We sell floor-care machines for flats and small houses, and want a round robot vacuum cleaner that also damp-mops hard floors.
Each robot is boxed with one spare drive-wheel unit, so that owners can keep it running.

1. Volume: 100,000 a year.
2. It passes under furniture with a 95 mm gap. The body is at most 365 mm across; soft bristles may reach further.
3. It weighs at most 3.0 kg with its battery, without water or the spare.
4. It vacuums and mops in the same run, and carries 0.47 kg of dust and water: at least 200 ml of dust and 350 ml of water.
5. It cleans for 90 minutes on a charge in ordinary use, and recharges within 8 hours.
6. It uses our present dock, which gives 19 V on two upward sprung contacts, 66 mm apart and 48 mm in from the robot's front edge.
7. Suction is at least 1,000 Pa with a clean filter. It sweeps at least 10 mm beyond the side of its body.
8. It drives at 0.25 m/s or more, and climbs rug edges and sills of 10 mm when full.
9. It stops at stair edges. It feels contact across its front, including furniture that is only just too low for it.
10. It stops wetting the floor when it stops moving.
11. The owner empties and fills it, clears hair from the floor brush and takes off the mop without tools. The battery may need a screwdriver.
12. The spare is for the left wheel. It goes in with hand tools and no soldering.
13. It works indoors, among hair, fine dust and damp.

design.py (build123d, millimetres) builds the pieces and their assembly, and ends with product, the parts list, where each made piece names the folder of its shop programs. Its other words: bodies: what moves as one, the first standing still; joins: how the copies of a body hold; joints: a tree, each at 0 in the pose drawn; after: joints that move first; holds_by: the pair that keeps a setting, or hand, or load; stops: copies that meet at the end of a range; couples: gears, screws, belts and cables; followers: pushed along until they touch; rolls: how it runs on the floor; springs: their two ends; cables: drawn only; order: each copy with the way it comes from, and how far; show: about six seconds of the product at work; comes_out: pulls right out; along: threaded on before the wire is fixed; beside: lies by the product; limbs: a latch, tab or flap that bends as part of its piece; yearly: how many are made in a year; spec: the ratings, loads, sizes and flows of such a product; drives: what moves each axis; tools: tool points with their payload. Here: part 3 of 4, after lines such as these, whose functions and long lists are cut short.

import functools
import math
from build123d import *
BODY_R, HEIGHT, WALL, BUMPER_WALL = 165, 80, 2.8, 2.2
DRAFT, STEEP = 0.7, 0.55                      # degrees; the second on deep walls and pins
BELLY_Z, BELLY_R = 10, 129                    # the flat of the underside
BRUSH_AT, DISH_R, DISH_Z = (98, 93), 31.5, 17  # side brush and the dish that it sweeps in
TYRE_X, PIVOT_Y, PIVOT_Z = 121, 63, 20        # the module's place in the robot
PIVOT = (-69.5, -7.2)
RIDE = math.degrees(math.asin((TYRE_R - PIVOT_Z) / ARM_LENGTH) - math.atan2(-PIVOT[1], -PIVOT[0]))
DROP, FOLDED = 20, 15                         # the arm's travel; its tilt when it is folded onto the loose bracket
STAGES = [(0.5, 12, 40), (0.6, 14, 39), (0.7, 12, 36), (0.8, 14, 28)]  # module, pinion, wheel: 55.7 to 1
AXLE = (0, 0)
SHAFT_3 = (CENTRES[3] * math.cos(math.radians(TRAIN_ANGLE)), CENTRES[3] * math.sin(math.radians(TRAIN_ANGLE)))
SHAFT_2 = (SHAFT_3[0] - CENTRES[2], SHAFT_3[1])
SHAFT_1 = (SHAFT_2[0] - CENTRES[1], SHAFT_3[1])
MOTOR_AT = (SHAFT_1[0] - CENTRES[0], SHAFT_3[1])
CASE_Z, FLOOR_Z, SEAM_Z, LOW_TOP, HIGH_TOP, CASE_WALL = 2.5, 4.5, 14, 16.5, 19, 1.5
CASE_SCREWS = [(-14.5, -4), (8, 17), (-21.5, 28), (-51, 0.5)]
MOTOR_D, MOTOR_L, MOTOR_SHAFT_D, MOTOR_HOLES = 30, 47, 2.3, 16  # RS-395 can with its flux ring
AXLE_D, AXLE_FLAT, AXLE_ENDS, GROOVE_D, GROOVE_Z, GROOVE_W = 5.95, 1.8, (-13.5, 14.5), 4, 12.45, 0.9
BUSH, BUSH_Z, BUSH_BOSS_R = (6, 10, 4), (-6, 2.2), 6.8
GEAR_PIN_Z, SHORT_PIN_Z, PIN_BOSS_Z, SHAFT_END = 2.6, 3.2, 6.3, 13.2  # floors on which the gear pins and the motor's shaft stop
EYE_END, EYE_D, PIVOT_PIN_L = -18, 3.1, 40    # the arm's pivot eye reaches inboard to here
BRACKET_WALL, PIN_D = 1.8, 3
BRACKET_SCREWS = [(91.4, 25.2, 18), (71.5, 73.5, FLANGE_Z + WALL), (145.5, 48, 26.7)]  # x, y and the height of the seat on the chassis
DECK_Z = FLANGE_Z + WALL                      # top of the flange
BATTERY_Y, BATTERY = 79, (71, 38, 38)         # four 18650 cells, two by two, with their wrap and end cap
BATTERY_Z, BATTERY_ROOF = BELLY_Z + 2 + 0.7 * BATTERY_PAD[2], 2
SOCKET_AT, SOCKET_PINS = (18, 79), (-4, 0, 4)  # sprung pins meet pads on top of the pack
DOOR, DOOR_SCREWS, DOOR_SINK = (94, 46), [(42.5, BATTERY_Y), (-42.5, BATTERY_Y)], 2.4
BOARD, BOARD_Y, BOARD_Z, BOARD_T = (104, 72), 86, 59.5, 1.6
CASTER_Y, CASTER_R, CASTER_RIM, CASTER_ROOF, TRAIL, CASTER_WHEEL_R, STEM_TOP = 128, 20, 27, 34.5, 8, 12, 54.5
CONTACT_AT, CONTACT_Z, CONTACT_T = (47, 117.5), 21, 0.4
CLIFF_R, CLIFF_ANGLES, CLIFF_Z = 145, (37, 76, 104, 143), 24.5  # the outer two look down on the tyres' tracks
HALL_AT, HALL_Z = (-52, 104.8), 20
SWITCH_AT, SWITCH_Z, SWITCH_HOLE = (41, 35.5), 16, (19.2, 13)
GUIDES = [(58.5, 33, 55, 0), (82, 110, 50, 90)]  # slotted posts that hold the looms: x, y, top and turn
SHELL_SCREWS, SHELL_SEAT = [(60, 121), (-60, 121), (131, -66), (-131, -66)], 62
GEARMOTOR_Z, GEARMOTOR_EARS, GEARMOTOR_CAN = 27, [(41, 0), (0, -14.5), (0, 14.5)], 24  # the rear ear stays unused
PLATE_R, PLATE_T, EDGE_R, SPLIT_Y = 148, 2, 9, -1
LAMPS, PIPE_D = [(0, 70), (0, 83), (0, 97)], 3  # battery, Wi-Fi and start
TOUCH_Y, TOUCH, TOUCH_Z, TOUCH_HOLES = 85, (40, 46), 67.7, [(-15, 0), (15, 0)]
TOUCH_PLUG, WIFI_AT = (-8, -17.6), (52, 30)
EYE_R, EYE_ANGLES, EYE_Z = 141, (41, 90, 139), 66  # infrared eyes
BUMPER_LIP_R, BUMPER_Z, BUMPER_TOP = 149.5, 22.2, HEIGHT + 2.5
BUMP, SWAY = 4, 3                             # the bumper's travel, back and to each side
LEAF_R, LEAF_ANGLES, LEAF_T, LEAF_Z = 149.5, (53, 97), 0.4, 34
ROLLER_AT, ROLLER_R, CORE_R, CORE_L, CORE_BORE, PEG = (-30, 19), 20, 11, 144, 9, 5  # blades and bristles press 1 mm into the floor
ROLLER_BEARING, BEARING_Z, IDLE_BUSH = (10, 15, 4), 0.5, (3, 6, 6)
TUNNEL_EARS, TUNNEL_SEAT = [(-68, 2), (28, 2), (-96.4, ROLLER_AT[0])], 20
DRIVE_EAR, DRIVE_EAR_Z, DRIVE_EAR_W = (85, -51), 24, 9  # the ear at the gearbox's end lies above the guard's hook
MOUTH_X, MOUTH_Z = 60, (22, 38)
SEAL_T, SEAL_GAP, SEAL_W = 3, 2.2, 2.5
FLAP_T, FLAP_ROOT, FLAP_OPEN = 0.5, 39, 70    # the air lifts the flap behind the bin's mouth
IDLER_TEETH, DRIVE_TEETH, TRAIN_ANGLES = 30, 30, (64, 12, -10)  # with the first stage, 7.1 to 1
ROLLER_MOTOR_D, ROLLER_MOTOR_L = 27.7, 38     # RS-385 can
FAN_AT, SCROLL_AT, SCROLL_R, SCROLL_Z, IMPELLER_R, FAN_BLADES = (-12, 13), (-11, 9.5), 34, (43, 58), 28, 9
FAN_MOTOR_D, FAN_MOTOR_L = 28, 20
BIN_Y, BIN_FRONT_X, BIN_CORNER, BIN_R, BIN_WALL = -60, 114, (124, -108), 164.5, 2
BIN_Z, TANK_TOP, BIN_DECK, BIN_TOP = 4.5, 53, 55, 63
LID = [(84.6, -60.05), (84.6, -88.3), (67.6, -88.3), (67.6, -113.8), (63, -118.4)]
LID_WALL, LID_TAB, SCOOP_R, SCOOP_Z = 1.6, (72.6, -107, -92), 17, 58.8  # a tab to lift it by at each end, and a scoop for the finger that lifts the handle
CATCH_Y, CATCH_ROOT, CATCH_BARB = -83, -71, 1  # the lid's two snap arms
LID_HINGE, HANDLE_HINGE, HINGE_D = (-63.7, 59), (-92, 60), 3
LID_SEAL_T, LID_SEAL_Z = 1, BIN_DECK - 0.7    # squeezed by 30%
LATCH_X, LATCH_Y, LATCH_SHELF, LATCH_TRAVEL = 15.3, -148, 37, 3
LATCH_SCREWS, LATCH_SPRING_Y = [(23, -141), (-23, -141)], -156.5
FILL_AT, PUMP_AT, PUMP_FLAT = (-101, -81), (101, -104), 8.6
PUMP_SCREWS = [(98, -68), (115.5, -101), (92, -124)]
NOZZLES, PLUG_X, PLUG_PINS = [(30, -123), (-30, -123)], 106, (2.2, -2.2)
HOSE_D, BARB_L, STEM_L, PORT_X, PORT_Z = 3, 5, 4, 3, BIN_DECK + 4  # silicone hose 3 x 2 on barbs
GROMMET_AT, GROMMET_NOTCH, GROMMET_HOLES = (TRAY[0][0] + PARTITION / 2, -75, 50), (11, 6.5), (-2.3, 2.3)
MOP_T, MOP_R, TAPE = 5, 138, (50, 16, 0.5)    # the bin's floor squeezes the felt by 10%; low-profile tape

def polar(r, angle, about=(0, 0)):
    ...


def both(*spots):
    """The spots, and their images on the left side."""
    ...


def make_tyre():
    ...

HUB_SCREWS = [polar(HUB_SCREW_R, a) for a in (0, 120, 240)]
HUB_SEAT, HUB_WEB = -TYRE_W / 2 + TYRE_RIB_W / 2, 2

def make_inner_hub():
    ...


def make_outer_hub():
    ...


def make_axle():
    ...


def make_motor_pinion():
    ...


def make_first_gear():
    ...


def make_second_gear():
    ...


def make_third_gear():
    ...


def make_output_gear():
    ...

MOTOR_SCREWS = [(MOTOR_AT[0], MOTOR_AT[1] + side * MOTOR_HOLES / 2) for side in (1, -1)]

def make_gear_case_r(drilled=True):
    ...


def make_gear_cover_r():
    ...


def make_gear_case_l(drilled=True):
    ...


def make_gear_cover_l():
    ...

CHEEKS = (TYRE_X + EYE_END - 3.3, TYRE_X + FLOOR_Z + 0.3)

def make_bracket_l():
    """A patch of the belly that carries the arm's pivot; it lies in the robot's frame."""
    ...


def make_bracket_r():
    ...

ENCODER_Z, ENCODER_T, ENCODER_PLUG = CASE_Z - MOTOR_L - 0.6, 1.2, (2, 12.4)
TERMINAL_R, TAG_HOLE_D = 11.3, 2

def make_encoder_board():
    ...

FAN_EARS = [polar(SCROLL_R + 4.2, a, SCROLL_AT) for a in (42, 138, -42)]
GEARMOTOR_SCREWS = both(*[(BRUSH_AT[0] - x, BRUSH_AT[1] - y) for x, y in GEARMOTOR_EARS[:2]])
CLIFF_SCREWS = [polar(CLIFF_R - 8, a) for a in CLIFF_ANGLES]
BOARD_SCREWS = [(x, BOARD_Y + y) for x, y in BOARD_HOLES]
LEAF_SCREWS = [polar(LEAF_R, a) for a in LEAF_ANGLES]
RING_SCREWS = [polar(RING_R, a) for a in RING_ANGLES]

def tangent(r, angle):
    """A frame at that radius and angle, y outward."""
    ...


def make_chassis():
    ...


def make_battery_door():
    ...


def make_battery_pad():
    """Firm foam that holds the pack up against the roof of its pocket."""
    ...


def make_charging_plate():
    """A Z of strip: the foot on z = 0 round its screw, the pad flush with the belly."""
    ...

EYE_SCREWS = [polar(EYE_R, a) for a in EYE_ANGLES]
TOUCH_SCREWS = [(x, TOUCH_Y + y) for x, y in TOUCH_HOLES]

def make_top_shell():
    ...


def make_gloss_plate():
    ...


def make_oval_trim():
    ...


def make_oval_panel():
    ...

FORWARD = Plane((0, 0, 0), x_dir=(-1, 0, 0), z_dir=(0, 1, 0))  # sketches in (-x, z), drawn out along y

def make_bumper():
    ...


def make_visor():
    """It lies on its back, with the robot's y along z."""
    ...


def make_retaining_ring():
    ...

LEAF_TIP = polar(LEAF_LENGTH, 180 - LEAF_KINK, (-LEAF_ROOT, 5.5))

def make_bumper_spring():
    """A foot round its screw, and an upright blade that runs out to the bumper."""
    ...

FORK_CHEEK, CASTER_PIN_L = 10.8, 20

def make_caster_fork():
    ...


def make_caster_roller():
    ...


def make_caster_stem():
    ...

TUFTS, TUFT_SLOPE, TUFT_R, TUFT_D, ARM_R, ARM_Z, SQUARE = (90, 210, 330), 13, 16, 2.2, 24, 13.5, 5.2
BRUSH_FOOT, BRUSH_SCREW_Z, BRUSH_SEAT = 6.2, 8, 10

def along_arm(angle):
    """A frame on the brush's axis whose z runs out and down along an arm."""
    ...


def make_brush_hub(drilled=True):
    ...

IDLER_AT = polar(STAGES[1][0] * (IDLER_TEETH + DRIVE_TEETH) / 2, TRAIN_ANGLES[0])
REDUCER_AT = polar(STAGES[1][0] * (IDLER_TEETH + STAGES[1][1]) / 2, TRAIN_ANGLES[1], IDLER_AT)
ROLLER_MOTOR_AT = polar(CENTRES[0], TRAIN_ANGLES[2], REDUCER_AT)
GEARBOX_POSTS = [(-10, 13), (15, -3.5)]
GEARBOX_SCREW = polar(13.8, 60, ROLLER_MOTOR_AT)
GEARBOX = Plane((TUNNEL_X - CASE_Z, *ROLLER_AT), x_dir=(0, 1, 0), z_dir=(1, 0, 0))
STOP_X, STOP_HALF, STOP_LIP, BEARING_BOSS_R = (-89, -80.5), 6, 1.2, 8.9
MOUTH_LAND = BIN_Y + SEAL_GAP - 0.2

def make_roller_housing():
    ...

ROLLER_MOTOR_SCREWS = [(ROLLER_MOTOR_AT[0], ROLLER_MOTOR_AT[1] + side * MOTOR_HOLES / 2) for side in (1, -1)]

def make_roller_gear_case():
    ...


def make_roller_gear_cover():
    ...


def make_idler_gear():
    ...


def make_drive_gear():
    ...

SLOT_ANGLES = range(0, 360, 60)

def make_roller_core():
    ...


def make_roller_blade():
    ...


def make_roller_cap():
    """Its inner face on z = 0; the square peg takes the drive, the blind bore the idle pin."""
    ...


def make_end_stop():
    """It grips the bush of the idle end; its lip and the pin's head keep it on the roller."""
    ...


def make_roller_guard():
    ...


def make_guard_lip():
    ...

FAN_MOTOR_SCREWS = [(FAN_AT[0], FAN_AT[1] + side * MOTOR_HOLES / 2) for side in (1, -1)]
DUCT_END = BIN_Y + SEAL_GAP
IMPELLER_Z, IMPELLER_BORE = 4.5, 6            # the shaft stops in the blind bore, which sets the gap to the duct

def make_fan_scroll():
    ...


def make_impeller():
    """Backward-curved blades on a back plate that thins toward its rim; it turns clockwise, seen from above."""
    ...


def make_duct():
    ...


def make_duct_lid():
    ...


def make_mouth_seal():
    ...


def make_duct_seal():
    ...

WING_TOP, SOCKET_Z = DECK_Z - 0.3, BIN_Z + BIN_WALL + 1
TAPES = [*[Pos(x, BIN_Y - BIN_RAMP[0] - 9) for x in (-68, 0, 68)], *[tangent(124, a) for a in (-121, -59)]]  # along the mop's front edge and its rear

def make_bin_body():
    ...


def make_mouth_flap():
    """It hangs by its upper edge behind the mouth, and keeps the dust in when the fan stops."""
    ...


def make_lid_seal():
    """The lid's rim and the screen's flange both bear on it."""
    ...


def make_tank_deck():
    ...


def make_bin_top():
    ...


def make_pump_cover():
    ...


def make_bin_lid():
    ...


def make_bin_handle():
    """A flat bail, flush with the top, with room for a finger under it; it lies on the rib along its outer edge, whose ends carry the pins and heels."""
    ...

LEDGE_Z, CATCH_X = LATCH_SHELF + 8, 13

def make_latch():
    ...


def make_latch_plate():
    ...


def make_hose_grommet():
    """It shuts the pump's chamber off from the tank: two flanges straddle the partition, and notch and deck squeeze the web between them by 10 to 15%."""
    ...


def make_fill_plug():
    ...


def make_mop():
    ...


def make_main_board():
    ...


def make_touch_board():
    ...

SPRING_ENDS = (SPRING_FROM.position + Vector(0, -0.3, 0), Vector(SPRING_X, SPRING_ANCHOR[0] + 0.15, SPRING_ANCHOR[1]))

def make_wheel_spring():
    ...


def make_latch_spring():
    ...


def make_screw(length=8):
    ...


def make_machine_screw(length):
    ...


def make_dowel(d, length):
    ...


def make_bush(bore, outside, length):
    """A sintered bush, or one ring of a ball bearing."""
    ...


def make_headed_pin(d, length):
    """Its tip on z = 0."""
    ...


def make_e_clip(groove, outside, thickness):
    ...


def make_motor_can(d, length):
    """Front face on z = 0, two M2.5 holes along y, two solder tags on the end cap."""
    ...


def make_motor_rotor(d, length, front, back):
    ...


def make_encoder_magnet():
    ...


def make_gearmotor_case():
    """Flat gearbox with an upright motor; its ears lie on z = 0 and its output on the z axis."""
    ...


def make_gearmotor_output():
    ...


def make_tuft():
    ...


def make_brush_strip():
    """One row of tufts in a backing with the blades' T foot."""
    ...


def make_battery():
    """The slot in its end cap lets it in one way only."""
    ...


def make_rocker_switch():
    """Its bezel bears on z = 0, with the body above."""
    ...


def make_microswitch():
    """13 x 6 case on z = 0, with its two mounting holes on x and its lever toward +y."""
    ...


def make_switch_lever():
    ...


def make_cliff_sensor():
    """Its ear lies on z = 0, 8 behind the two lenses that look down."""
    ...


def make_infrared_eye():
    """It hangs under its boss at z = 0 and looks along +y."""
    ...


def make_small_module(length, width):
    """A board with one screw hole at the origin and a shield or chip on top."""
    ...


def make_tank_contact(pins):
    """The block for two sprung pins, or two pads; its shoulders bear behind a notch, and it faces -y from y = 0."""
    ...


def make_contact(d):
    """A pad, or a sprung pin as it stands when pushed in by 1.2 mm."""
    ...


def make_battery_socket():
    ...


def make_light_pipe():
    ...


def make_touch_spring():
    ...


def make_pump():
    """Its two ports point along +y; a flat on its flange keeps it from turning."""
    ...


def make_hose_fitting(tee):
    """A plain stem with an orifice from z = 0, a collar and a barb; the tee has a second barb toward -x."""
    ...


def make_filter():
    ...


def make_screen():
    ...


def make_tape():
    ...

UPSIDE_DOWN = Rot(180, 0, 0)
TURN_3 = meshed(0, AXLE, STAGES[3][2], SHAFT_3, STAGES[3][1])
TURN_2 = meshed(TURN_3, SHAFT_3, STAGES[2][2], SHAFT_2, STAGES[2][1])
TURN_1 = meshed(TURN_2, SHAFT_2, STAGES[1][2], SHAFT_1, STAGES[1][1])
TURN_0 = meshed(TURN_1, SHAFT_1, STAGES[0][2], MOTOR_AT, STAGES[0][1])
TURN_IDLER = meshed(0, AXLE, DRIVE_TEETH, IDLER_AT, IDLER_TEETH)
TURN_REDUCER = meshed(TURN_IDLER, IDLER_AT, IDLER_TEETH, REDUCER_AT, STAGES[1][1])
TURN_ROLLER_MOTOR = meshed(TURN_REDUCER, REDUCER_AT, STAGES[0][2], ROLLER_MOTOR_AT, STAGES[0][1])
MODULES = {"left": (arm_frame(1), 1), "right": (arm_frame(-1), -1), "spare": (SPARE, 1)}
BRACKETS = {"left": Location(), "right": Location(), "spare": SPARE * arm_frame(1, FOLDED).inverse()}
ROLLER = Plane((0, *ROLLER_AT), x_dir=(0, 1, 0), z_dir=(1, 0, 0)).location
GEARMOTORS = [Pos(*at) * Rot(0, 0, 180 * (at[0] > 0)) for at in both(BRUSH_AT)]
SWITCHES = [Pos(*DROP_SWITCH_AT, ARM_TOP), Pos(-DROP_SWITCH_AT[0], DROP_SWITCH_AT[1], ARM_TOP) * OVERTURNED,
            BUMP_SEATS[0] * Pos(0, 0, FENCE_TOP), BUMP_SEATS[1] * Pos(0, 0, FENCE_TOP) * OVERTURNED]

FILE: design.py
FLAP = Pos(0, BIN_Y - BIN_WALL, TANK_TOP) * Rot(-STEEP, 0, 0) * Pos(0, -FLAP_T, -TANK_TOP) * FORWARD.location
SPRINGS = [[Vector(side * p.X, p.Y, p.Z) for p in SPRING_ENDS] for side in (-1, 1)]


def in_modules(piece, spots, z=0, turn=0):
    """Copies of a piece that both hands share, at these spots of the arm."""
    return [frame * Pos(hand * x, y, z) * Rot(0, 0, turn if hand > 0 else 180 - turn) * piece for frame, hand in MODULES.values() for x, y in spots]


def from_above(piece, spots, z):
    return [Pos(x, y, z) * piece for x, y, *_ in spots]


def from_below(piece, spots, z):
    return [Pos(x, y, z) * UPSIDE_DOWN * piece for x, y, *_ in spots]


def in_gearbox(piece, at, z=0, turn=0):
    return GEARBOX.location * Pos(*at, z) * Rot(0, 0, turn) * piece


if __name__ == "__main__":
    screw, motor_screw, clip, pivot_pin, gear_pin = make_screw(), make_machine_screw(5), make_e_clip(GROOVE_D, 9, 0.7), make_dowel(PIN_D, PIVOT_PIN_L), make_dowel(PIN_D, 16)
    pinion, first_gear, bracket_r, bush, cap = make_motor_pinion(), make_first_gear(), make_bracket_r(), make_bush(*BUSH), make_roller_cap()
    short_pin, leaf, plate, gearmotor, output = make_dowel(2, 12), make_bumper_spring(), make_charging_plate(), make_gearmotor_case(), make_gearmotor_output()
    hub, tuft, blade, brush_strip, switch, lever = make_brush_hub(), make_tuft(), make_roller_blade(), make_brush_strip(), make_microswitch(), make_switch_lever()
    cliff, eye, spring, tape, encoder = make_cliff_sensor(), make_infrared_eye(), make_wheel_spring(), make_tape(), make_encoder_board()
    contact_pin, power_pin, contact_pad = make_contact(1.8), make_contact(2.4), make_contact(3)
    assembly = Compound(children=[
        Location() * make_chassis(),  # Chassis-1
        Location() * make_top_shell(),  # Top shell-1
        Pos(0, 0, HEIGHT - PLATE_T) * make_gloss_plate(),  # Gloss plate-1
        Pos(0, 0, HEIGHT - PLATE_T) * make_oval_trim(),  # Oval trim-1
        Pos(0, 0, HEIGHT - PLATE_T) * make_oval_panel(),  # Oval panel-1
        *from_above(make_light_pipe(), LAMPS, HEIGHT),  # Light pipe
        *from_below(screw, SHELL_SCREWS, SHELL_SEAT - 2),  # Shell screw
        Location() * make_bumper(),  # Bumper-1
        FORWARD.location * make_visor(),  # Visor-1
        Pos(0, 0, BUMPER_Z - 2) * make_retaining_ring(),  # Retaining ring-1
        *from_below(screw, RING_SCREWS, BUMPER_Z - 2),  # Ring screw
        *[tangent(LEAF_R, a) * Pos(0, 0, LEAF_Z) * leaf for a in LEAF_ANGLES],  # Bumper spring
        *from_above(screw, LEAF_SCREWS, LEAF_Z + LEAF_T),  # Spring screw
        *[BRACKETS[name] * bracket_r for name in ("left", "spare")],  # Bracket R
        Location() * make_bracket_l(),  # Bracket L-1
        *[MODULES[name][0] * make_gear_case_r() for name in ("left", "spare")],  # Gear case R
        MODULES["right"][0] * make_gear_case_l(),  # Gear case L-1
        *[MODULES[name][0] * make_gear_cover_r() for name in ("left", "spare")],  # Gear cover R
        MODULES["right"][0] * make_gear_cover_l(),  # Gear cover L-1
        *in_modules(screw, CASE_SCREWS, SEAM_Z + CASE_WALL),  # Case screw
        *in_modules(pivot_pin, [PIVOT], CHEEKS[0] - TYRE_X),  # Pivot pin
        *in_modules(make_tyre(), [AXLE]),  # Tyre
        *in_modules(make_inner_hub(), [AXLE]),  # Inner hub
        *in_modules(make_outer_hub(), [AXLE]),  # Outer hub
        *in_modules(screw, HUB_SCREWS, HUB_SEAT + HUB_WEB),  # Hub screw
        *in_modules(make_axle(), [AXLE]),  # Axle
        *in_modules(bush, [AXLE], BUSH_Z[0]),  # Inner bush
        *in_modules(bush, [AXLE], BUSH_Z[1]),  # Outer bush
        *in_modules(make_output_gear(), [AXLE]),  # Output gear
        *in_modules(clip, [AXLE], GROOVE_Z + 0.02, 90),  # Axle clip
        *in_modules(make_third_gear(), [SHAFT_3], 0, TURN_3),  # Third gear
        *in_modules(make_second_gear(), [SHAFT_2], 0, TURN_2),  # Second gear
        *in_modules(first_gear, [SHAFT_1], 0, TURN_1),  # First gear
        *in_modules(pinion, [MOTOR_AT], 0, TURN_0),  # Motor pinion
        *in_modules(gear_pin, [SHAFT_2, SHAFT_3], GEAR_PIN_Z),  # Gear pin
        *in_modules(short_pin, [SHAFT_1], SHORT_PIN_Z),  # First gear pin
        *in_modules(make_motor_can(MOTOR_D, MOTOR_L), [MOTOR_AT], CASE_Z),  # Wheel motor
        *in_modules(make_motor_rotor(MOTOR_D, MOTOR_L, SHAFT_END - CASE_Z, 7), [MOTOR_AT], CASE_Z),  # Wheel motor rotor
        *in_modules(motor_screw, MOTOR_SCREWS, FLOOR_Z),  # Motor screw
        *[frame * Pos(hand * MOTOR_AT[0], MOTOR_AT[1], ENCODER_Z) * Rot(0, 180, 0) * encoder for frame, hand in MODULES.values()],  # Encoder board
        *in_modules(make_encoder_magnet(), [MOTOR_AT], CASE_Z - MOTOR_L - 7),  # Encoder magnet
        *[Pos(x, y, seat - 2) * UPSIDE_DOWN * screw for x, y, seat in both(*BRACKET_SCREWS)],  # Bracket screw
        *[Plane(a, z_dir=b - a).location * spring for a, b in SPRINGS],  # Wheel spring
        *[at * switch for at in SWITCHES],  # Microswitch
        *[at * lever for at in SWITCHES],  # Microswitch lever
        Pos(0, CASTER_Y) * make_caster_fork(),  # Caster fork-1
        Pos(0, CASTER_Y) * make_caster_stem(),  # Caster stem-1
        Pos(0, CASTER_Y, STEM_TOP + 0.17) * clip,  # Caster clip-1
        Pos(0, CASTER_Y - TRAIL, CASTER_WHEEL_R) * Rot(0, 90, 0) * make_caster_roller(),  # Caster roller-1
        Pos(FORK_CHEEK - CASTER_PIN_L, CASTER_Y - TRAIL, CASTER_WHEEL_R) * Rot(0, 90, 0) * make_dowel(PIN_D, CASTER_PIN_L),  # Caster pin-1
        *[at * Pos(0, 0, GEARMOTOR_Z) * gearmotor for at in GEARMOTORS],  # Side gearmotor
        *[at * Pos(0, 0, GEARMOTOR_Z) * output for at in GEARMOTORS],  # Side gearmotor output
        *from_above(screw, GEARMOTOR_SCREWS, GEARMOTOR_Z + 2),  # Gearmotor screw
        *from_above(hub, both(BRUSH_AT), 0),  # Brush hub
        *from_below(make_machine_screw(8), both(BRUSH_AT), BRUSH_SCREW_Z),  # Brush screw
        *[Pos(*at) * along_arm(a) * tuft for at in both(BRUSH_AT) for a in TUFTS],  # Tuft
        Location() * make_roller_housing(),  # Roller housing-1
        *from_above(screw, TUNNEL_EARS, TUNNEL_SEAT + 2),  # Housing screw
        Pos(*DRIVE_EAR, DRIVE_EAR_Z + 2) * screw,  # Housing screw-4
        ROLLER * make_roller_core(),  # Roller core-1
        *[ROLLER * Rot(0, 0, a) * blade for a in SLOT_ANGLES[::2]],  # Roller blade
        *[ROLLER * Rot(0, 0, a) * brush_strip for a in SLOT_ANGLES[1::2]],  # Brush strip
        *[ROLLER * turn * Pos(0, 0, CORE_L / 2) * cap for turn in (Location(), UPSIDE_DOWN)],  # Roller cap
        ROLLER * UPSIDE_DOWN * Pos(0, 0, CORE_L / 2) * make_headed_pin(PIN_D, 16),  # Roller pin-1
        ROLLER * Pos(0, 0, STOP_X[1] - STOP_LIP - IDLE_BUSH[2]) * make_bush(*IDLE_BUSH),  # Idle bush-1
        ROLLER * Pos(0, 0, STOP_X[0]) * make_end_stop(),  # End stop-1
        in_gearbox(make_roller_gear_case(), AXLE),  # Roller gear case-1
        in_gearbox(make_roller_gear_cover(), AXLE),  # Roller gear cover-1
        *[in_gearbox(screw, at, LOW_TOP) for at in (*GEARBOX_POSTS, GEARBOX_SCREW)],  # Gearbox screw
        in_gearbox(make_bush(13.4, *ROLLER_BEARING[1:]), AXLE, BEARING_Z),  # Roller bearing-1
        in_gearbox(make_bush(ROLLER_BEARING[0], 11.6, ROLLER_BEARING[2]), AXLE, BEARING_Z),  # Roller bearing inner ring-1
        in_gearbox(make_drive_gear(), AXLE),  # Drive gear-1
        in_gearbox(make_idler_gear(), IDLER_AT, 0, TURN_IDLER),  # Idler gear-1
        in_gearbox(first_gear, REDUCER_AT, 0, TURN_REDUCER),  # First gear-4
        in_gearbox(pinion, ROLLER_MOTOR_AT, 0, TURN_ROLLER_MOTOR),  # Motor pinion-4
        *[in_gearbox(short_pin, at, SHORT_PIN_Z) for at in (IDLER_AT, REDUCER_AT)],  # Roller gear pin
        in_gearbox(make_motor_can(ROLLER_MOTOR_D, ROLLER_MOTOR_L), ROLLER_MOTOR_AT, CASE_Z),  # Roller motor-1
        in_gearbox(make_motor_rotor(ROLLER_MOTOR_D, ROLLER_MOTOR_L, SHAFT_END - CASE_Z, 0), ROLLER_MOTOR_AT, CASE_Z),  # Roller motor rotor-1
        *[in_gearbox(motor_screw, at, FLOOR_Z) for at in ROLLER_MOTOR_SCREWS],  # Motor screw
        Location() * make_roller_guard(),  # Roller guard-1
        Location() * make_guard_lip(),  # Guard lip-1
        Location() * make_fan_scroll(),  # Fan scroll-1
        Pos(*FAN_AT, SCROLL_Z[0]) * make_motor_can(FAN_MOTOR_D, FAN_MOTOR_L),  # Fan motor-1
        Pos(*FAN_AT, SCROLL_Z[0]) * make_motor_rotor(FAN_MOTOR_D, FAN_MOTOR_L, IMPELLER_Z + IMPELLER_BORE, 0),  # Fan motor rotor-1
        *from_above(motor_screw, FAN_MOTOR_SCREWS, SCROLL_Z[0] + 2),  # Motor screw
        Pos(*FAN_AT, SCROLL_Z[0] + IMPELLER_Z) * make_impeller(),  # Impeller-1
        Location() * make_duct(),  # Duct-1
        Location() * make_duct_lid(),  # Duct lid-1
        Pos(0, DUCT_END - SEAL_T) * FORWARD.location * make_duct_seal(),  # Duct seal-1
        *from_above(screw, FAN_EARS, SCROLL_Z[1] + 2),  # Duct screw
        *from_below(screw, FAN_EARS[:2], SCROLL_Z[0] - 2),  # Fan screw
        Pos(0, BOARD_Y, BOARD_Z) * make_main_board(),  # Main board-1
        *from_above(screw, BOARD_SCREWS, BOARD_Z + BOARD_T),  # Board screw
        Pos(0, TOUCH_Y, TOUCH_Z) * make_touch_board(),  # Touch board-1

        Pos(*LAMPS[-1], TOUCH_Z + BOARD_T) * make_touch_spring(),  # Touch spring-1
        Pos(*WIFI_AT, TOUCH_Z) * Rot(0, 0, -90) * make_small_module(28, 16),  # WiFi module-1
        *from_below(screw, [*TOUCH_SCREWS, WIFI_AT], TOUCH_Z),  # Top board screw
        *[tangent(EYE_R, a) * Pos(0, 0, EYE_Z) * eye for a in EYE_ANGLES],  # Infrared eye
        *from_below(screw, EYE_SCREWS, EYE_Z - 2),  # Eye screw
        *[tangent(CLIFF_R, a) * Pos(0, 0, CLIFF_Z) * cliff for a in CLIFF_ANGLES],  # Cliff sensor
        *from_above(screw, CLIFF_SCREWS, CLIFF_Z + 2),  # Cliff screw
        Pos(*HALL_AT, HALL_Z) * Rot(0, 0, 180) * make_small_module(16, 8),  # Hall sensor-1
        Pos(*HALL_AT, HALL_Z + BOARD_T) * screw,  # Hall screw-1
        *[Pos(*at, CONTACT_Z) * Rot(0, 0, 180 * (at[0] < 0)) * plate for at in both(CONTACT_AT)],  # Charging plate
        *from_above(screw, both(CONTACT_AT), CONTACT_Z + CONTACT_T),  # Contact screw
        Pos(*SWITCH_AT, SWITCH_Z) * make_rocker_switch(),  # Power switch-1
        Pos(0, BATTERY_Y, BATTERY_Z) * make_battery(),  # Battery-1
        Pos(*SOCKET_AT, BATTERY_Z + BATTERY[2]) * make_battery_socket(),  # Battery socket-1
        *[Pos(SOCKET_AT[0] + x, SOCKET_AT[1], BATTERY_Z + BATTERY[2]) * power_pin for x in SOCKET_PINS],  # Battery pin
        Pos(0, BATTERY_Y, BELLY_Z) * make_battery_door(),  # Battery door-1
        Pos(0, BATTERY_Y, BELLY_Z + 2) * make_battery_pad(),  # Battery pad-1
        *from_below(screw, DOOR_SCREWS, BELLY_Z + DOOR_SINK),  # Door screw
        Pos(PLUG_X, BIN_Y + 0.4, BIN_DECK) * make_tank_contact(True),  # Tank connector-1
        *[Pos(PLUG_X + x, BIN_Y - 0.2, BIN_DECK + 2.5) * FORWARD.location * contact_pin for x in PLUG_PINS],  # Tank pin
        Location() * make_bin_body(),  # Bin body-1
        Pos(0, MOUTH_LAND - SEAL_GAP - 0.05) * FORWARD.location * make_mouth_seal(),  # Mouth seal-1
        FLAP * make_mouth_flap(),  # Mouth flap-1
        Location() * make_tank_deck(),  # Tank deck-1
        Location() * make_bin_top(),  # Bin top-1
        Location() * make_pump_cover(),  # Pump cover-1
        *from_above(screw, PUMP_SCREWS, BIN_DECK + 4.6),  # Cover screw
        Pos(*PUMP_AT, BIN_DECK) * make_pump(),  # Pump-1
        Pos(*GROMMET_AT) * make_hose_grommet(),  # Hose grommet-1
        Pos(*NOZZLES[0], SOCKET_Z) * make_hose_fitting(True),  # Hose tee-1
        Pos(*NOZZLES[1], SOCKET_Z) * make_hose_fitting(False),  # Hose nipple-1
        Pos(PLUG_X, BIN_Y - 0.2, BIN_DECK) * Rot(0, 0, 180) * make_tank_contact(False),  # Pad block-1
        *[Pos(PLUG_X + x, BIN_Y - 5.2, BIN_DECK + 2.5) * FORWARD.location * contact_pad for x in PLUG_PINS],  # Tank pad
        Location() * make_bin_lid(),  # Bin lid-1
        Location() * make_bin_handle(),  # Bin handle-1
        Location() * make_latch(),  # Latch-1
        Pos(0, LATCH_SPRING_Y, LATCH_SHELF) * make_latch_spring(),  # Latch spring-1
        Location() * make_latch_plate(),  # Latch plate-1
        *from_above(screw, LATCH_SCREWS, BIN_TOP - 0.2),  # Latch screw
        Pos(*FILL_AT, BIN_TOP) * make_fill_plug(),  # Fill plug-1
        Pos(0, 0, BIN_DECK + 0.8) * make_filter(),  # Filter-1
        Pos(0, 0, BIN_DECK) * make_screen(),  # Screen-1
        Pos(0, 0, LID_SEAL_Z) * make_lid_seal(),  # Lid seal-1
        *[at * Pos(0, 0, MOP_T + TAPE[2]) * tape for at in TAPES],  # Hook tape
        *[at * Pos(0, 0, MOP_T) * tape for at in TAPES],  # Loop tape
        Location() * make_mop(),  # Mop-1
    ])


# ================================================================ product
X, Y, Z = [1, 0, 0], [0, 1, 0], [0, 0, 1]
LEFT, REAR, BELOW = [-1, 0, 0], [0, -1, 0], [0, 0, -1]
BLACK, SMOKED, TURQUOISE, IVORY = "#2b282c plastic", "#45434a plastic", "#19b5dc plastic", "#f0ede4 plastic"


def copies(name, *numbers):
    return [f"{name}-{n}" for n in numbers]


def span(name, count, first=1):
    return copies(name, *range(first, first + count))


def point(frame, *at):
    return [round(v, 3) for v in (frame * Pos(*at)).position]


def way(frame, *along):
    return [round(v, 5) for v in (frame * Pos(*along)).position - frame.position]


def put(names, side=None, travel=40, **more):
    return {"put": [names] if isinstance(names, str) else names, **({"from": side, "travel": travel} if side else {}), **more}


def made(material, finish, *names, **more):
    return {name: {"folder": name.lower().replace(" ", "_"), "material": material, "finish": finish, **more} for name in names}


def bought(what, *names, **more):
    return {name: {"bought": what, **more} for name in names}


def motor(what, name, grams):
    holes = [{"male": False, "d": 2.5, "pitch": 0.45, "from": [0, y, 0], "to": [0, y, -4.5]} for y in (MOTOR_HOLES / 2, -MOTOR_HOLES / 2)]
    return {**bought(what, name, material="steel", finish="zinc steel", grams=round(0.65 * grams), threads=holes),
            **bought(what, name + " rotor", material="steel", finish="steel", grams=round(0.35 * grams))}


def connector(what, block, contact, grams):
    return {**bought(what, block, material="plastic", finish="black plastic", grams=0.4), **bought(what, contact, material="brass", finish="brass", grams=grams)}


def gear_pair(follows, drive, ratio, follower, driver):
    return {"follows": follows, "drive": drive, "ratio": -ratio, "between": [follower, driver]}


def wheel_module(n, name):
    """Bodies, joins, joints, couples and the order of assembly of one wheel module."""
    (frame, hand), one = MODULES[name], lambda piece: f"{piece}-{n}"
    bracket, case, cover = (f"{piece} {'R' if hand > 0 else 'L'}-{1 + (name == 'spare')}" for piece in ("Bracket", "Gear case", "Gear cover"))
    out, inward, axis = way(frame, 0, 0, 1), way(frame, 0, 0, -1), way(frame, 0, 0, hand)
    case_screws, hub_screws, motor_screws, pins = span("Case screw", 4, 4 * n - 3), span("Hub screw", 3, 3 * n - 2), span("Motor screw", 2, 2 * n - 1), span("Gear pin", 2, 2 * n - 1)
    shafts = {"wheel": AXLE, "third gear": SHAFT_3, "second gear": SHAFT_2, "first gear": SHAFT_1, "rotor": MOTOR_AT}
    gears = [one(piece) for piece in ("Output gear", "Third gear", "Second gear", "First gear", "Motor pinion")]
    train = [f"{name} {shaft}" for shaft in shafts]
    bodies = {f"{name} arm": [case, cover, *case_screws, *motor_screws, *pins, *map(one, ("First gear pin", "Inner bush", "Outer bush", "Wheel motor", "Encoder board"))],
              train[0]: [*map(one, ("Tyre", "Inner hub", "Outer hub", "Axle", "Output gear", "Axle clip")), *hub_screws],
              **{train[k]: [gears[k]] for k in (1, 2, 3)},
              train[4]: [*map(one, ("Wheel motor rotor", "Motor pinion", "Encoder magnet"))]}
    joins = [[a, b, "press"] for a, b in [(one("Pivot pin"), bracket), (one("Axle"), one("Inner hub")), (gears[4], one("Wheel motor rotor")), (one("Encoder magnet"), one("Wheel motor rotor")),
                                          *[(piece, case) for piece in (*pins, one("First gear pin"), one("Inner bush"), one("Outer bush"))]]]
    joins += [[one("Encoder board"), one("Wheel motor"), "solder"], [one("Axle clip"), one("Axle"), "snap"]]
    lifted = FOLDED - RIDE if name == "spare" else 0
    joints = [{"name": f"{name} arm", "type": "hinge", "on": "frame", "moves": f"{name} arm", "at": point(frame, hand * PIVOT[0], PIVOT[1], 0), "axis": axis,
               "range": [-DROP - lifted, 0], "lifted": True, **({"holds_by": "hand"} if lifted else {})},
              *[{"name": body, "type": "hinge", "on": f"{name} arm", "moves": body, "at": point(frame, hand * x, y, 0), "axis": axis} for body, (x, y) in zip(train, shafts.values())]]
    couples = [gear_pair(train[k + 1], train[k], stage[2] / stage[1], gears[k + 1], gears[k]) for k, stage in enumerate(reversed(STAGES))]
    steps = [{"group": f"{name} wheel", "steps": [put(one("Inner hub")), *[put(one(piece), out) for piece in ("Axle", "Tyre", "Outer hub")], put(hub_screws, out)]},
             {"group": f"{name} motor", "steps": [put([one("Wheel motor"), one("Wheel motor rotor")]), put(gears[4], out), put(one("Encoder board"), inward), put(one("Encoder magnet"), inward)]},
             {"group": f"{name} module", "steps": [
                 put(case), put(one("Inner bush"), inward), put([one("Outer bush"), one("First gear pin"), *pins], out), put(f"@{name} motor", inward, 60), put(motor_screws, out),
                 put(f"@{name} wheel", inward, 60), put(gears[2], out), put(gears[3], out), put(gears[0], out),
                 put(one("Axle clip"), path=[way(frame, 0, -6, 0), way(frame, 0, 0, 20)]), put(gears[1], out), put(cover, out), put(case_screws, out),
                 put(bracket, way(BRACKETS[name], 0, 0, -1)), put(one("Pivot pin"), out)]}]
    return bodies, joins, joints, couples, steps


BODIES, JOINS, JOINTS, COUPLES, MODULE_STEPS = zip(*[wheel_module(k + 1, name) for k, name in enumerate(MODULES)])

# The main board's sockets: place on the board, turn, JST family and number of pins. No two kinds of lead have the same plug.
SOCKETS = {**{f"{side} {name}": (x, y, turn, family, pins) for side, x, turn in (("left", -47.5, 270), ("right", 47.5, 90))
              for name, y, family, pins in (("wheel", -9.5, "PH", 6), ("brush", 2.5, "PH", 2), ("drop", 9.5, "ZH", 2), ("bump", 16.5, "GH", 2), ("cliff", 25, "ZH", 4))},
           "charge": (39, 32, 0, "XH", 3), "hall": (-13, 32, 0, "ZH", 3), "eyes": (0, 32, 0, "ZH", 5), "touch": (-40, -31, 0, "ZH", 6), "fan": (-26, -31, 0, "XH", 4),
           "tank": (-14, -31, 0, "PH", 3), "roller": (-4, -31, 0, "XH", 2), "wifi": (8, -31, 0, "GH", 4), "battery": (26.5, -20.5, 0, "VH", 3), "switch": (45.5, -20.5, 0, "VH", 2)}
PITCHES = {"VH": 3.96, "XH": 2.5, "PH": 2, "ZH": 1.5, "GH": 1.25}  # VH bears 10 A and lies flat, with its mouth to the rear
COLOURS = ["red plastic", "black plastic", "yellow plastic", "white plastic", "blue plastic", "green plastic"]


def lead(d, finish, *spots):
    """A wire or hose through (x, y, z) on the frame, or (body, x, y, z)."""
    spots = [s if isinstance(s[0], str) else ("frame", *s) for s in spots]
    at = [Vector(*s[1:]) for s in spots]
    return {"d": d, "finish": finish, "through": [[s[0], [round(v, 1) for v in p], [round(v, 3) for v in (at[min(k + 1, len(at) - 1)] - at[max(k - 1, 0)]).normalized()]]
                                                  for k, (s, p) in enumerate(zip(spots, at))]}


def loom(socket, pins, d, route, terminals):
    """Wires from these pins of a socket, bundled along the route, each to its terminal."""
    x, y, turn, family, count = SOCKETS[socket]
    (back, up), wires = (18, 4) if family == "VH" else (0, 6), []
    centres = [(x, BOARD_Y + y - back, BOARD_Z + BOARD_T + up), *route]
    for k, (pin, terminal) in enumerate(zip(pins, terminals)):
        px, py = polar(PITCHES[family] * (pin - (count + 1) / 2), turn, (x, BOARD_Y + y))
        spots = [(px, py, BOARD_Z + BOARD_T + 1), (px, py - back, centres[0][2])]
        for before, spot in zip(centres, route):
            here = Vector(*spot[-3:])
            across = Plane(here, z_dir=here - Vector(*before[-3:])).location
            spots.append((*spot[:-3], *point(across, *polar(d / 2 / math.sin(math.pi / len(pins)) if len(pins) > 1 else 0, 360 * k / len(pins)), 0)))
        wires.append(lead(d, COLOURS[k if len(pins) > 1 else pin > 1], *spots, terminal))
    return wires


def hose(*spots):
    return lead(HOSE_D, "clear", *[("bin", *at) for at in spots])


def through_grommet(hole):
    x, y, z = GROMMET_AT
    return [(x + along, y + GROMMET_HOLES[hole], z) for along in (2.4, 0, -2.4)]


def through_guide(n, side):
    """In at one face of a guide's slot, and out at the other."""
    x, y, top, turn = GUIDES[n]
    return [(side * px, py, top - 5) for px, py in (polar(along, turn - 90, (x, y)) for along in (-3, 3))]


def row(frame, count, pitch, *at, body="frame"):
    """Terminals side by side along the frame's x."""
    return [(body, *point(frame, at[0] + pitch * (k - (count - 1) / 2), *at[1:])) for k in range(count)]


def side_looms(side, s):
    (frame, hand), n = MODULES[side], int(s < 0)
    plug = (hand * MOTOR_AT[0] - ENCODER_PLUG[0], MOTOR_AT[1] + ENCODER_PLUG[1] + 2.5, ENCODER_Z - ENCODER_T - 1.5)
    x, y, z = point(frame, *plug)
    cliffs = [tangent(CLIFF_R, 90 + s * (a - 90)) for a in CLIFF_ANGLES[:2]]
    return [*loom(f"{side} wheel", range(1, 7), 0.8, [(s * 54, 73, 71), (s * 63, 68, 60), (s * 65, 60, 44), (s * 65, 50, 48), (s * 65, 42, 63), (f"{side} arm", x - s * 2, y, z + 8)], row(frame, 6, 1, *plug, body=f"{side} arm")),
            *loom(f"{side} brush", (1, 2), 1, [(s * 54, 88, 70), (s * 66, 88, 64)], row(GEARMOTORS[n], 2, 12 * s, GEARMOTOR_CAN, 0, GEARMOTOR_Z + 25)),
            *loom(f"{side} drop", (1, 2), 0.8, [(s * 53, 93, 68), (s * 57, 80, 56), (s * 58.5, 55, 51), *through_guide(0, s), (s * 66, 19, 49), (s * 84, 15, 43)], row(SWITCHES[n], 2, 5.08, -2.54, -4.2, 2.9)),
            *loom(f"{side} bump", (1, 2), 0.8, [(s * 55, 104, 69), (s * 68, 110, 52), *through_guide(1, s), (s * 104, 101, 43)], row(SWITCHES[2 + n], 2, 5.08, -2.54, -4.2, 2.9)),
            *loom(f"{side} cliff", (1, 4, 2), 0.8, [(s * 55, 111, 69), (s * 68, 111, 52), *through_guide(1, s), (s * 102, 98, 42), (s * 112, 87, 38)], row(cliffs[0], 3, 2, 0, 0, CLIFF_Z + 6)),
            *loom(f"{side} cliff", (1, 4, 3), 0.8, [(s * 46, 118, 70), (s * 42, 130, 58)], row(cliffs[1], 3, 2, 0, 0, CLIFF_Z + 6))]


product = {
    "name": "Robot vacuum and mop, with a spare wheel module",
    "yearly": 100000,
    "pieces": {
        **made("ABS", BLACK, "Chassis", "Top shell", "Bumper", "Retaining ring", "Battery door", "Bracket R", "Bracket L", "Gear case R", "Gear case L", "Gear cover R", "Gear cover L",
               "Inner hub", "Outer hub", "Caster fork", "Roller housing", "Roller core", "Roller cap", "Roller guard",
               "Fan scroll", "Impeller", "Duct", "Duct lid", "Bin handle"),
        **made("ABS", SMOKED, "Bin body", "Tank deck", "Bin top", "Pump cover"),
        **made("ABS", TURQUOISE, "Latch", "Latch plate"),
        **made("ABS", "chrome", "Oval trim"),
        **made("PC", "#18181c plastic", "Gloss plate", "Oval panel", "Visor"),
        **made("PC", "clear", "Bin lid"),
        **made("TPE", "#969da4 plastic", "Tyre"),
        **made("acetal (POM)", IVORY, "Motor pinion", "Second gear", "Output gear", "Idler gear", "Caster roller"),
        **made("PA6", IVORY, "First gear", "Third gear", "Drive gear"),
        **made("acetal (POM)", BLACK, "Roller gear case", "Roller gear cover"),
        **made("PA6", BLACK, "Brush hub"),
        **made("silicone", "#5a5a60 plastic", "Fill plug", "Roller blade", "Hose grommet"),
        **made("rubber NBR", "black rubber", "End stop", "Guard lip", "Mouth flap"),
        **made("foam", "black rubber", "Duct seal", "Mouth seal", "Lid seal", "Battery pad"),
        **made("felt", "#8fa3b4 plastic", "Mop"),
        **made("stainless steel 303", "stainless steel", "Axle"),
        **made("cold-heading steel C10C", "zinc steel", "Caster stem"),
        **made("brass C260", "nickel", "Charging plate"),
        **made("stainless spring steel 301", "stainless steel", "Bumper spring", flexible=True),
        **made("spring steel", "steel", "Wheel spring"),
        **made("stainless steel 304", "stainless steel", "Latch spring"),
        **made("FR4", "green plastic", "Main board", "Touch board", "Encoder board"),
        **bought("TAPPING 2.6x8", *[f"{what} screw" for what in ("Shell", "Ring", "Spring", "Case", "Hub", "Bracket", "Gearmotor", "Housing", "Gearbox", "Duct", "Fan", "Board",
                                                                 "Top board", "Eye", "Cliff", "Hall", "Contact", "Door", "Cover", "Latch")], finish="zinc steel"),
        # both machine screws carry a locking patch, which their standard's name leaves out
        **bought("ISO7045 M2.5x5", "Motor screw"),
        **bought("ISO7045 M2.5x8", "Brush screw"),
        **bought("knurled steel pin 3 x 40", "Pivot pin", material="steel", finish="zinc steel", grams=2.2),
        **bought("knurled steel pin 3 x 20", "Caster pin", material="steel", finish="zinc steel", grams=1.1),
        **bought("stainless headed pin 3 x 16 with a knurled tip", "Roller pin", material="stainless steel 303", finish="stainless steel", grams=1),
        **bought("ISO2338 3x16", "Gear pin"),
        **bought("ISO2338 2x12", "First gear pin", "Roller gear pin"),
        **bought("DIN6799 4", "Axle clip", "Caster clip"),
        **bought("sintered bronze bush 6 x 10 x 4", "Inner bush", "Outer bush", material="sintered bronze SINT-A50, oil-soaked", finish="bronze, brass-coloured", grams=1.3),
        **bought("sintered bronze bush 3 x 6 x 6", "Idle bush", material="sintered bronze SINT-A50, oil-soaked", finish="bronze, brass-coloured", grams=0.85),
        **bought("sealed ball bearing 6700-2RS, 10 x 15 x 4", "Roller bearing", "Roller bearing inner ring", material="steel", finish="steel", grams=0.95),
        **motor("brushed DC motor RS-395, 12 V 5 W, 5000 rpm, with knurled shafts at both ends", "Wheel motor", 95),
        **motor("brushed DC motor RS-385, 12 V 7 W, 7500 rpm, with knurled shaft", "Roller motor", 70),
        **motor("brushless DC motor with driver, ball bearings and knurled shaft, 14.4 V 18 W, 18000 rpm", "Fan motor", 50),
        **bought("side brush gear motor, 12 V 1.5 W, 40 to 1, 170 rpm", "Side gearmotor", material="steel", finish="zinc steel", grams=48),
        **bought("side brush gear motor, 12 V 1.5 W, 40 to 1, 170 rpm", "Side gearmotor output", material="acetal", finish=IVORY, grams=2,
                 threads=[{"male": False, "d": 2.5, "pitch": 0.45, "from": [0, 0, BRUSH_SEAT - GEARMOTOR_Z], "to": [0, 0, BRUSH_SEAT + 7.5 - GEARMOTOR_Z]}]),
        **bought("14-pole ferrite encoder magnet 12 x 2.5", "Encoder magnet", material="ferrite", finish="dark grey plastic", grams=1.3),
        **bought("subminiature microswitch with lever, 13 x 6, 3 A", "Microswitch", material="pbt", finish="black plastic", grams=0.5),
        **bought("subminiature microswitch with lever, 13 x 6, 3 A", "Microswitch lever", material="stainless steel 301", finish="stainless steel", grams=0.06),
        **bought("nylon bristle tuft 2.2 x 64", "Tuft", material="nylon", finish="#d8d8d8 plastic", grams=0.25),
        **bought("nylon strip brush 12 x 144", "Brush strip", material="nylon", finish="black plastic", grams=3, flexible=True),
        **bought("lithium-ion pack, four 18650 cells, 14.4 V 3400 mAh, 5.5 A peak, with protection, thermistor, contact pads and key slot", "Battery", material="plastic", finish="blue plastic", grams=210),
        **bought("snap-in rocker switch 21 x 15, 10 A", "Power switch", material="nylon", finish="red plastic", grams=4),
        **bought("reflective infrared cliff sensor 3.3 V", "Cliff sensor", material="plastic", finish="black plastic", grams=2),
        **bought("infrared wall and dock sensor 3.3 V", "Infrared eye", material="plastic", finish="black plastic", grams=2),
        **bought("Hall sensor module 3.3 V", "Hall sensor", material="FR4", finish="green plastic", grams=1),
        **bought("2.4 GHz Wi-Fi module 3.3 V", "WiFi module", material="FR4", finish="blue plastic", grams=3),
        **connector("two-pin spring contact block 1 A, 2 mm stroke", "Tank connector", "Tank pin", 0.11),
        **connector("two-pad contact block 1 A", "Pad block", "Tank pad", 0.3),
        **connector("three-pin spring battery connector 8 A, 2 mm stroke", "Battery socket", "Battery pin", 0.19),
        **bought("press-in light pipe 3 x 9 with barbs", "Light pipe", material="PC", finish="clear", grams=0.08),
        **bought("nickel-plated touch key spring 7.4 x 11 free", "Touch spring", material="steel", finish="nickel", grams=0.2),
        **bought("barbed ABS tee for 2 mm hose, with a 0.4 mm orifice in its 3 mm stem", "Hose tee", material="ABS", finish="white plastic", grams=0.1),
        **bought("barbed ABS nipple for 2 mm hose, with a 0.4 mm orifice in its 3 mm stem", "Hose nipple", material="ABS", finish="white plastic", grams=0.06),
        **bought("micro peristaltic pump 5 V 0.5 W, 5 ml/min", "Pump", material="plastic", finish="white plastic", grams=15),
        **bought("pleated filter cartridge in a rubber frame, 130 x 47.5 x 11", "Filter", material="paper", finish="#d5d7dc plastic", grams=14),
        **bought("mesh screen basket 130 x 47.5 x 14", "Screen", material="plastic", finish="grey plastic", grams=6),
        **bought("hook-and-loop tape 50 x 16", "Hook tape", "Loop tape", material="nylon fabric", finish="black plastic", grams=0.35),
    },
    "bodies": {
        "frame": ["Chassis-1"],
        **{name: pieces for module in BODIES for name, pieces in module.items()},
        "caster": ["Caster fork-1", "Caster stem-1", "Caster clip-1", "Caster pin-1"],
        "caster roller": ["Caster roller-1"],
        "right brush": ["Side gearmotor output-1", "Brush hub-1", "Brush screw-1", *span("Tuft", 3)],
        "left brush": ["Side gearmotor output-2", "Brush hub-2", "Brush screw-2", *span("Tuft", 3, 4)],
        "roller": ["Roller core-1", *span("Roller blade", 3), *span("Brush strip", 3), *span("Roller cap", 2), "Roller pin-1", "Drive gear-1", "Roller bearing inner ring-1"],
        "roller idler": ["Idler gear-1"],
        "roller reducer": ["First gear-4"],
        "roller rotor": ["Roller motor rotor-1", "Motor pinion-4"],
        "fan": ["Fan motor rotor-1", "Impeller-1"],
        "bumper": ["Bumper-1", "Visor-1", "Retaining ring-1", *span("Ring screw", 4)],
        "bin": ["Bin body-1", "Tank deck-1", "Bin top-1", "Pump cover-1", *span("Cover screw", 3), "Pump-1", "Pad block-1", *span("Tank pad", 2), "Latch spring-1", "Latch plate-1", *span("Latch screw", 2),
                "Fill plug-1", "Hose grommet-1", "Hose tee-1", "Hose nipple-1", "Lid seal-1", "Mouth seal-1", "Mouth flap-1", "Filter-1", "Screen-1", *span("Hook tape", 5), *span("Loop tape", 5), "Mop-1"],
        **{f"switch {n}": [f"Microswitch lever-{n}"] for n in range(1, 5)},
        "latch": ["Latch-1"],
        "lid": ["Bin lid-1"],
        "handle": ["Bin handle-1"],
    },
    "joins": [
        *[join for module in JOINS for join in module],
        *[[piece, "Top shell-1", "glue"] for piece in ("Gloss plate-1", "Oval trim-1", "Oval panel-1")],
        ["Visor-1", "Bumper-1", "glue"],
        *[[switch, "Chassis-1", "glue"] for switch in span("Microswitch", 4)],
        ["Battery pad-1", "Battery door-1", "glue"], ["Power switch-1", "Chassis-1", "snap"], ["Tank connector-1", "Chassis-1", "glue"], ["Battery socket-1", "Chassis-1", "glue"],
        *[[contact, block, "press"] for name, count, block in (("Tank pin", 2, "Tank connector-1"), ("Tank pad", 2, "Pad block-1"), ("Battery pin", 3, "Battery socket-1")) for contact in span(name, count)],
        *[[pipe, "Oval panel-1", "press"] for pipe in span("Light pipe", 3)], ["Touch spring-1", "Touch board-1", "solder"],
        ["Caster stem-1", "Caster fork-1", "press"], ["Caster pin-1", "Caster fork-1", "press"], ["Caster clip-1", "Caster stem-1", "snap"],
        *[[f"Tuft-{k + 1}", f"Brush hub-{k // 3 + 1}", "press"] for k in range(6)],
        *[[cap, "Roller core-1", "press"] for cap in span("Roller cap", 2)],
        ["Idle bush-1", "End stop-1", "press"], ["Roller bearing-1", "Roller gear case-1", "press"], ["Drive gear-1", "Roller bearing inner ring-1", "press"],
        ["Roller pin-1", "Roller cap-2", "press"], ["Motor pinion-4", "Roller motor rotor-1", "press"],
        *[[pin, "Roller gear case-1", "press"] for pin in span("Roller gear pin", 2)],
        ["Roller guard-1", "Roller housing-1", "snap"], ["Guard lip-1", "Roller guard-1", "glue"],
        ["Impeller-1", "Fan motor rotor-1", "press"], ["Duct lid-1", "Duct-1", "weld"], ["Duct seal-1", "Duct-1", "glue"],
        ["Bin top-1", "Tank deck-1", "weld"], ["Pad block-1", "Tank deck-1", "glue"], ["Fill plug-1", "Tank deck-1", "press"],
        ["Lid seal-1", "Tank deck-1", "glue"], *[[f"{piece}-1", "Bin body-1", "glue"] for piece in ("Tank deck", "Hose tee", "Hose nipple", "Mouth seal", "Mouth flap")],
        *[[tape, "Bin body-1", "glue"] for tape in span("Hook tape", 5)], *[[tape, "Mop-1", "sew"] for tape in span("Loop tape", 5)],
    ],
    "joints": [
        *[joint for module in JOINTS for joint in module],
        {"name": "caster", "type": "hinge", "on": "frame", "moves": "caster", "at": [0, CASTER_Y, CASTER_ROOF], "axis": Z},
        {"name": "caster roller", "type": "hinge", "on": "caster", "moves": "caster roller", "at": [0, CASTER_Y - TRAIL, CASTER_WHEEL_R], "axis": LEFT},
        {"name": "right brush", "type": "hinge", "on": "frame", "moves": "right brush", "at": [*BRUSH_AT, DISH_Z], "axis": Z},
        {"name": "left brush", "type": "hinge", "on": "frame", "moves": "left brush", "at": [-BRUSH_AT[0], BRUSH_AT[1], DISH_Z], "axis": BELOW},
        *[{"name": name, "type": "hinge", "on": "frame", "moves": name, "at": point(GEARBOX.location, *at, 0), "axis": LEFT}
          for name, at in (("roller", AXLE), ("roller idler", IDLER_AT), ("roller reducer", REDUCER_AT), ("roller rotor", ROLLER_MOTOR_AT))],
        {"name": "fan", "type": "hinge", "on": "frame", "moves": "fan", "at": [*FAN_AT, SCROLL_Z[0]], "axis": BELOW},
        *[{"name": f"switch {n}", "type": "hinge", "on": "frame", "moves": f"switch {n}", "at": point(at, -5.4, 5.3, 2.9), "axis": way(at, 0, 0, -1), "range": [0, 13.5]}
          for n, at in enumerate(SWITCHES, 1)],
        {"name": "bumper", "type": "slide", "on": "frame", "moves": "bumper", "at": [0, BODY_R, 40], "axis": REAR, "range": [0, BUMP]},
        {"name": "bin", "type": "slide", "on": "frame", "moves": "bin", "at": [0, BIN_Y, DECK_Z], "axis": REAR, "range": [0, 130], "comes_out": True, "after": {"latch": LATCH_TRAVEL}},
        {"name": "latch", "type": "slide", "on": "bin", "moves": "latch", "at": [0, LATCH_SPRING_Y, LEDGE_Z], "axis": BELOW, "range": [0, LATCH_TRAVEL]},
        {"name": "lid", "type": "hinge", "on": "bin", "moves": "lid", "at": [0, *LID_HINGE], "axis": LEFT, "range": [0, 94], "holds_by": "hand", "after": {"latch": LATCH_TRAVEL, "bin": 130}},
        {"name": "handle", "type": "hinge", "on": "bin", "moves": "handle", "at": [0, *HANDLE_HINGE], "axis": LEFT, "range": [0, 95], "after": {"latch": LATCH_TRAVEL, "bin": 130}},
    ],
    "stops": [
        {"joint": "left arm", "at": 0, "between": ["Gear case R-1", "Chassis-1"]}, {"joint": "left arm", "at": -DROP, "between": ["Gear case R-1", "Bracket R-1"]},
        {"joint": "right arm", "at": 0, "between": ["Gear case L-1", "Chassis-1"]}, {"joint": "right arm", "at": -DROP, "between": ["Gear case L-1", "Bracket L-1"]},
        {"joint": "bumper", "at": 0, "between": ["Bumper-1", "Chassis-1"]}, {"joint": "bumper", "at": BUMP, "between": ["Bumper-1", "Chassis-1"]},
        {"joint": "handle", "at": 0, "between": ["Bin handle-1", "Tank deck-1"]}, {"joint": "handle", "at": 95, "between": ["Bin handle-1", "Tank deck-1"]},
        {"joint": "lid", "at": 0, "between": ["Bin lid-1", "Tank deck-1"]}, {"joint": "lid", "at": 94, "between": ["Bin lid-1", "Tank deck-1"]},
        {"joint": "latch", "at": 0, "between": ["Latch-1", "Latch plate-1"]}, {"joint": "latch", "at": LATCH_TRAVEL, "between": ["Latch-1", "Bin body-1"]},
    ],
    "couples": [
        *[couple for module in COUPLES for couple in module],
        gear_pair("roller idler", "roller", DRIVE_TEETH / IDLER_TEETH, "Idler gear-1", "Drive gear-1"),
        gear_pair("roller reducer", "roller idler", IDLER_TEETH / STAGES[1][1], "First gear-4", "Idler gear-1"),
        gear_pair("roller rotor", "roller reducer", STAGES[0][2] / STAGES[0][1], "Motor pinion-4", "First gear-4"),
    ],
    "drives": [
        *[{"joint": f"{name} wheel", "by": [f"Wheel motor-{k + 1}", f"Wheel motor rotor-{k + 1}"], "rated": 0.25, "peak": 0.6, "speed": 480} for k, name in enumerate(("left", "right"))],
        {"joint": "roller", "by": ["Roller motor-1", "Roller motor rotor-1"], "rated": 0.04, "peak": 0.15, "speed": 6000},
        *[{"joint": f"{name} brush", "by": [f"Side gearmotor-{k + 1}", f"Side gearmotor output-{k + 1}"], "rated": 0.02, "peak": 0.08, "speed": 1020} for k, name in enumerate(("right", "left"))],
        {"joint": "fan", "by": ["Fan motor-1", "Fan motor rotor-1"], "rated": 0.007, "peak": 0.015, "speed": 108000},
    ],
    # the payload is a full tank and a full dust chamber
    "tools": [{"on": "Bin body-1", "at": [-14, -114, 30], "payload_kg": 0.47}],
    "springs": [
        *[{"copy": f"Wheel spring-{k + 1}", "from": [f"{name} arm", list(SPRINGS[k][0])], "to": ["frame", list(SPRINGS[k][1])]} for k, name in enumerate(("left", "right"))],
        *[{"copy": f"Bumper spring-{k + 1}", "from": ["frame", point(tangent(LEAF_R, a), 0, 5.5, LEAF_Z + 6)], "to": ["bumper", point(tangent(LEAF_R, a), *LEAF_TIP, LEAF_Z + 6)]}
          for k, a in enumerate(LEAF_ANGLES)],
        {"copy": "Latch spring-1", "from": ["bin", [0, LATCH_SPRING_Y, LATCH_SHELF]], "to": ["latch", [0, LATCH_SPRING_Y, LEDGE_Z]]},
    ],
    "limbs": [
        *[{"name": name, "of": "Bin lid-1", "box": [[s * (LID[0][0] + 0.2) - 2.2, LID[1][1] - 1, BIN_DECK - 1], [s * (LID[0][0] + 0.2) + 2.2, CATCH_ROOT, BIN_TOP + 1]],
           "at": [s * (LID[0][0] - LID_WALL / 2), CATCH_ROOT, LID_HINGE[1]], "axis": [0, 0, -s], "range": [0, 4]} for name, s in (("right catch", 1), ("left catch", -1))],
        {"name": "flap", "of": "Mouth flap-1", "box": [[-MOUTH_X - 3, 0, -1], [MOUTH_X + 3, FLAP_ROOT, 2]], "at": point(FLAP, 0, FLAP_ROOT, 0), "axis": LEFT, "range": [0, FLAP_OPEN]},
    ],
    "followers": [
        *[{"joint": f"switch {n}", "between": [f"Microswitch lever-{n}", by], "toward": -1} for n, by in enumerate(("Gear case L-1", "Gear case R-1", "Bumper-1", "Bumper-1"), 1)],
        {"joint": "right catch", "between": ["Bin lid-1", "Pump cover-1"], "toward": -1}, {"joint": "left catch", "between": ["Bin lid-1", "Bin top-1"], "toward": -1},
    ],
    "rolls": {"along": Y, "wheels": [["left wheel", "Tyre-1"], ["right wheel", "Tyre-2"], ["caster roller", "Caster roller-1"]]},
    "beside": ["Bracket R-2"],
    # Rails: pack 14.4 V, 5.5 A with all drives at their peak, through its 8 A sprung connector, a 6.3 A fuse and the 10 A rocker switch; 5 V, 1 A from a step-down,
    # which pack and dock both feed through a diode each; 3.3 V, 0.5 A from a regulator.
    # Charge: 19 V from the two plates, through a 1.5 A fuse and a diode to a CN3704, which holds 0.6 A and 16.8 V by itself, watches the thermistor and wakes a flat pack.
    # Wheel motors: one DRV8870 bridge each (limited to 0.85 A, which gives the peak torque), by a six-core lead that also carries 3.3 V and the encoder's two channels.
    # Roller motor, side gearmotors and pump: a low-side MOSFET with a freewheel diode each, pulsed to the motor's voltage, by two cores; roller and side brushes have a shunt each that finds jams, and the pump's cores pass through the tank connector.
    # The two side gearmotors are equal, and the left one has its leads crossed, so that the brushes turn against each other.
    # Fan: pack voltage, speed and tacho lines to its own driver. Drop and bump switches: two cores each to inputs of the processor.
    # Cliff sensors, eyes and Hall sensor: 3.3 V and a signal each. Touch board: six cores. Wi-Fi module: 3.3 V and a serial line.
    # There is no brake and no stop button: the rocker switch cuts all drives.
    "cables": [
        *side_looms("left", -1), *side_looms("right", 1),
        *loom("battery", (3, 1, 2), 1.6, [(27, 42, 62), (27, 43, 56), (24, 52, 55), (20, 62, 56.2), (18, 71, 56.2)], [(SOCKET_AT[0] - x, SOCKET_AT[1], BATTERY_Z + BATTERY[2] + 5) for x in SOCKET_PINS]),
        *loom("switch", (1, 2), 1.6, [(44, 40, 62), (41, 36, 50)], row(Pos(*SWITCH_AT), 2, 7, 0, 0, SWITCH_Z + 19)),
        *[wire for pin, side in ((1, 1), (2, -1)) for wire in
          loom("roller", (pin,), 1.2, [(-1, 49 - side, 71), (16, 42 - side, 68), (32 + side, 32, 60), (32 + side, 24, 46), (32 + side, 6 + 11 * side, 42)],
               [point(GEARBOX.location, ROLLER_MOTOR_AT[0] + side * TERMINAL_R, ROLLER_MOTOR_AT[1], CASE_Z - ROLLER_MOTOR_L - 3)])],
        *loom("fan", range(1, 5), 0.9, [(-26, 51, 71), (-26, 47.5, 63), (-25, 47, 42), (-23, 34, 22), (-14, 24, 20.5)],
              [(FAN_AT[0] + x, FAN_AT[1] + y, SCROLL_Z[0] - FAN_MOTOR_L - z) for x, y, z in ((-TERMINAL_R, 0, 3), (TERMINAL_R, 0, 3), (-1, 8, 0), (1, 8, 0))]),
        *loom("tank", (1, 3), 0.8, [(-10, 48, 71), (24, 37, 71), (50, 44, 58), *through_guide(0, 1), (66, -10, 56), (88, -48, 58), (102, -52.5, 57.5)], [(PLUG_X + x, BIN_Y + 4.8, BIN_DECK + 2.5) for x in PLUG_PINS]),
        # the looms to the wheels and to the top have spare loops, so that a module drops out and the shell lifts 100 mm before they are unplugged
        *loom("touch", range(1, 7), 0.7, [(-44, 48, 69), (-66, 30, 67), (-78, 4, 66), (-64, -6, 66), (-48, 16, 68), (-34, 42, 69.5), (-20, 57, 71.5), (-11, 59.5, 71.8)], row(Pos(0, TOUCH_Y), 6, 1, TOUCH_PLUG[0], TOUCH_PLUG[1] - 2, TOUCH_Z + BOARD_T + 0.5)),
        *loom("wifi", range(1, 5), 0.8, [(12, 49, 70), (30, 24, 66), (48, -10, 62), (68, -18, 60), (72, -2, 60), (56, 7, 62)], row(Pos(*WIFI_AT), 4, 1.5, 0, -20, TOUCH_Z)),
        *[wire for k, (a, (x, y)) in enumerate(zip(EYE_ANGLES, EYE_SCREWS)) for wire in
          loom("eyes", (1, 5, 2 + k), 0.7, [(6, 123, 70), (30, 130, 66), (48, 130, 56), (46, 126, 44), (20, 132, 52), (0.1 * x, 136, 56), *([(0.55 * x, 131, 65), (0.75 * x, 116, 64), (0.94 * x, 102, 58)] if k != 1 else [(8, 139, 57)])],
               row(tangent(EYE_R, a), 3, 1.5, 0, 4, EYE_Z - 9))],
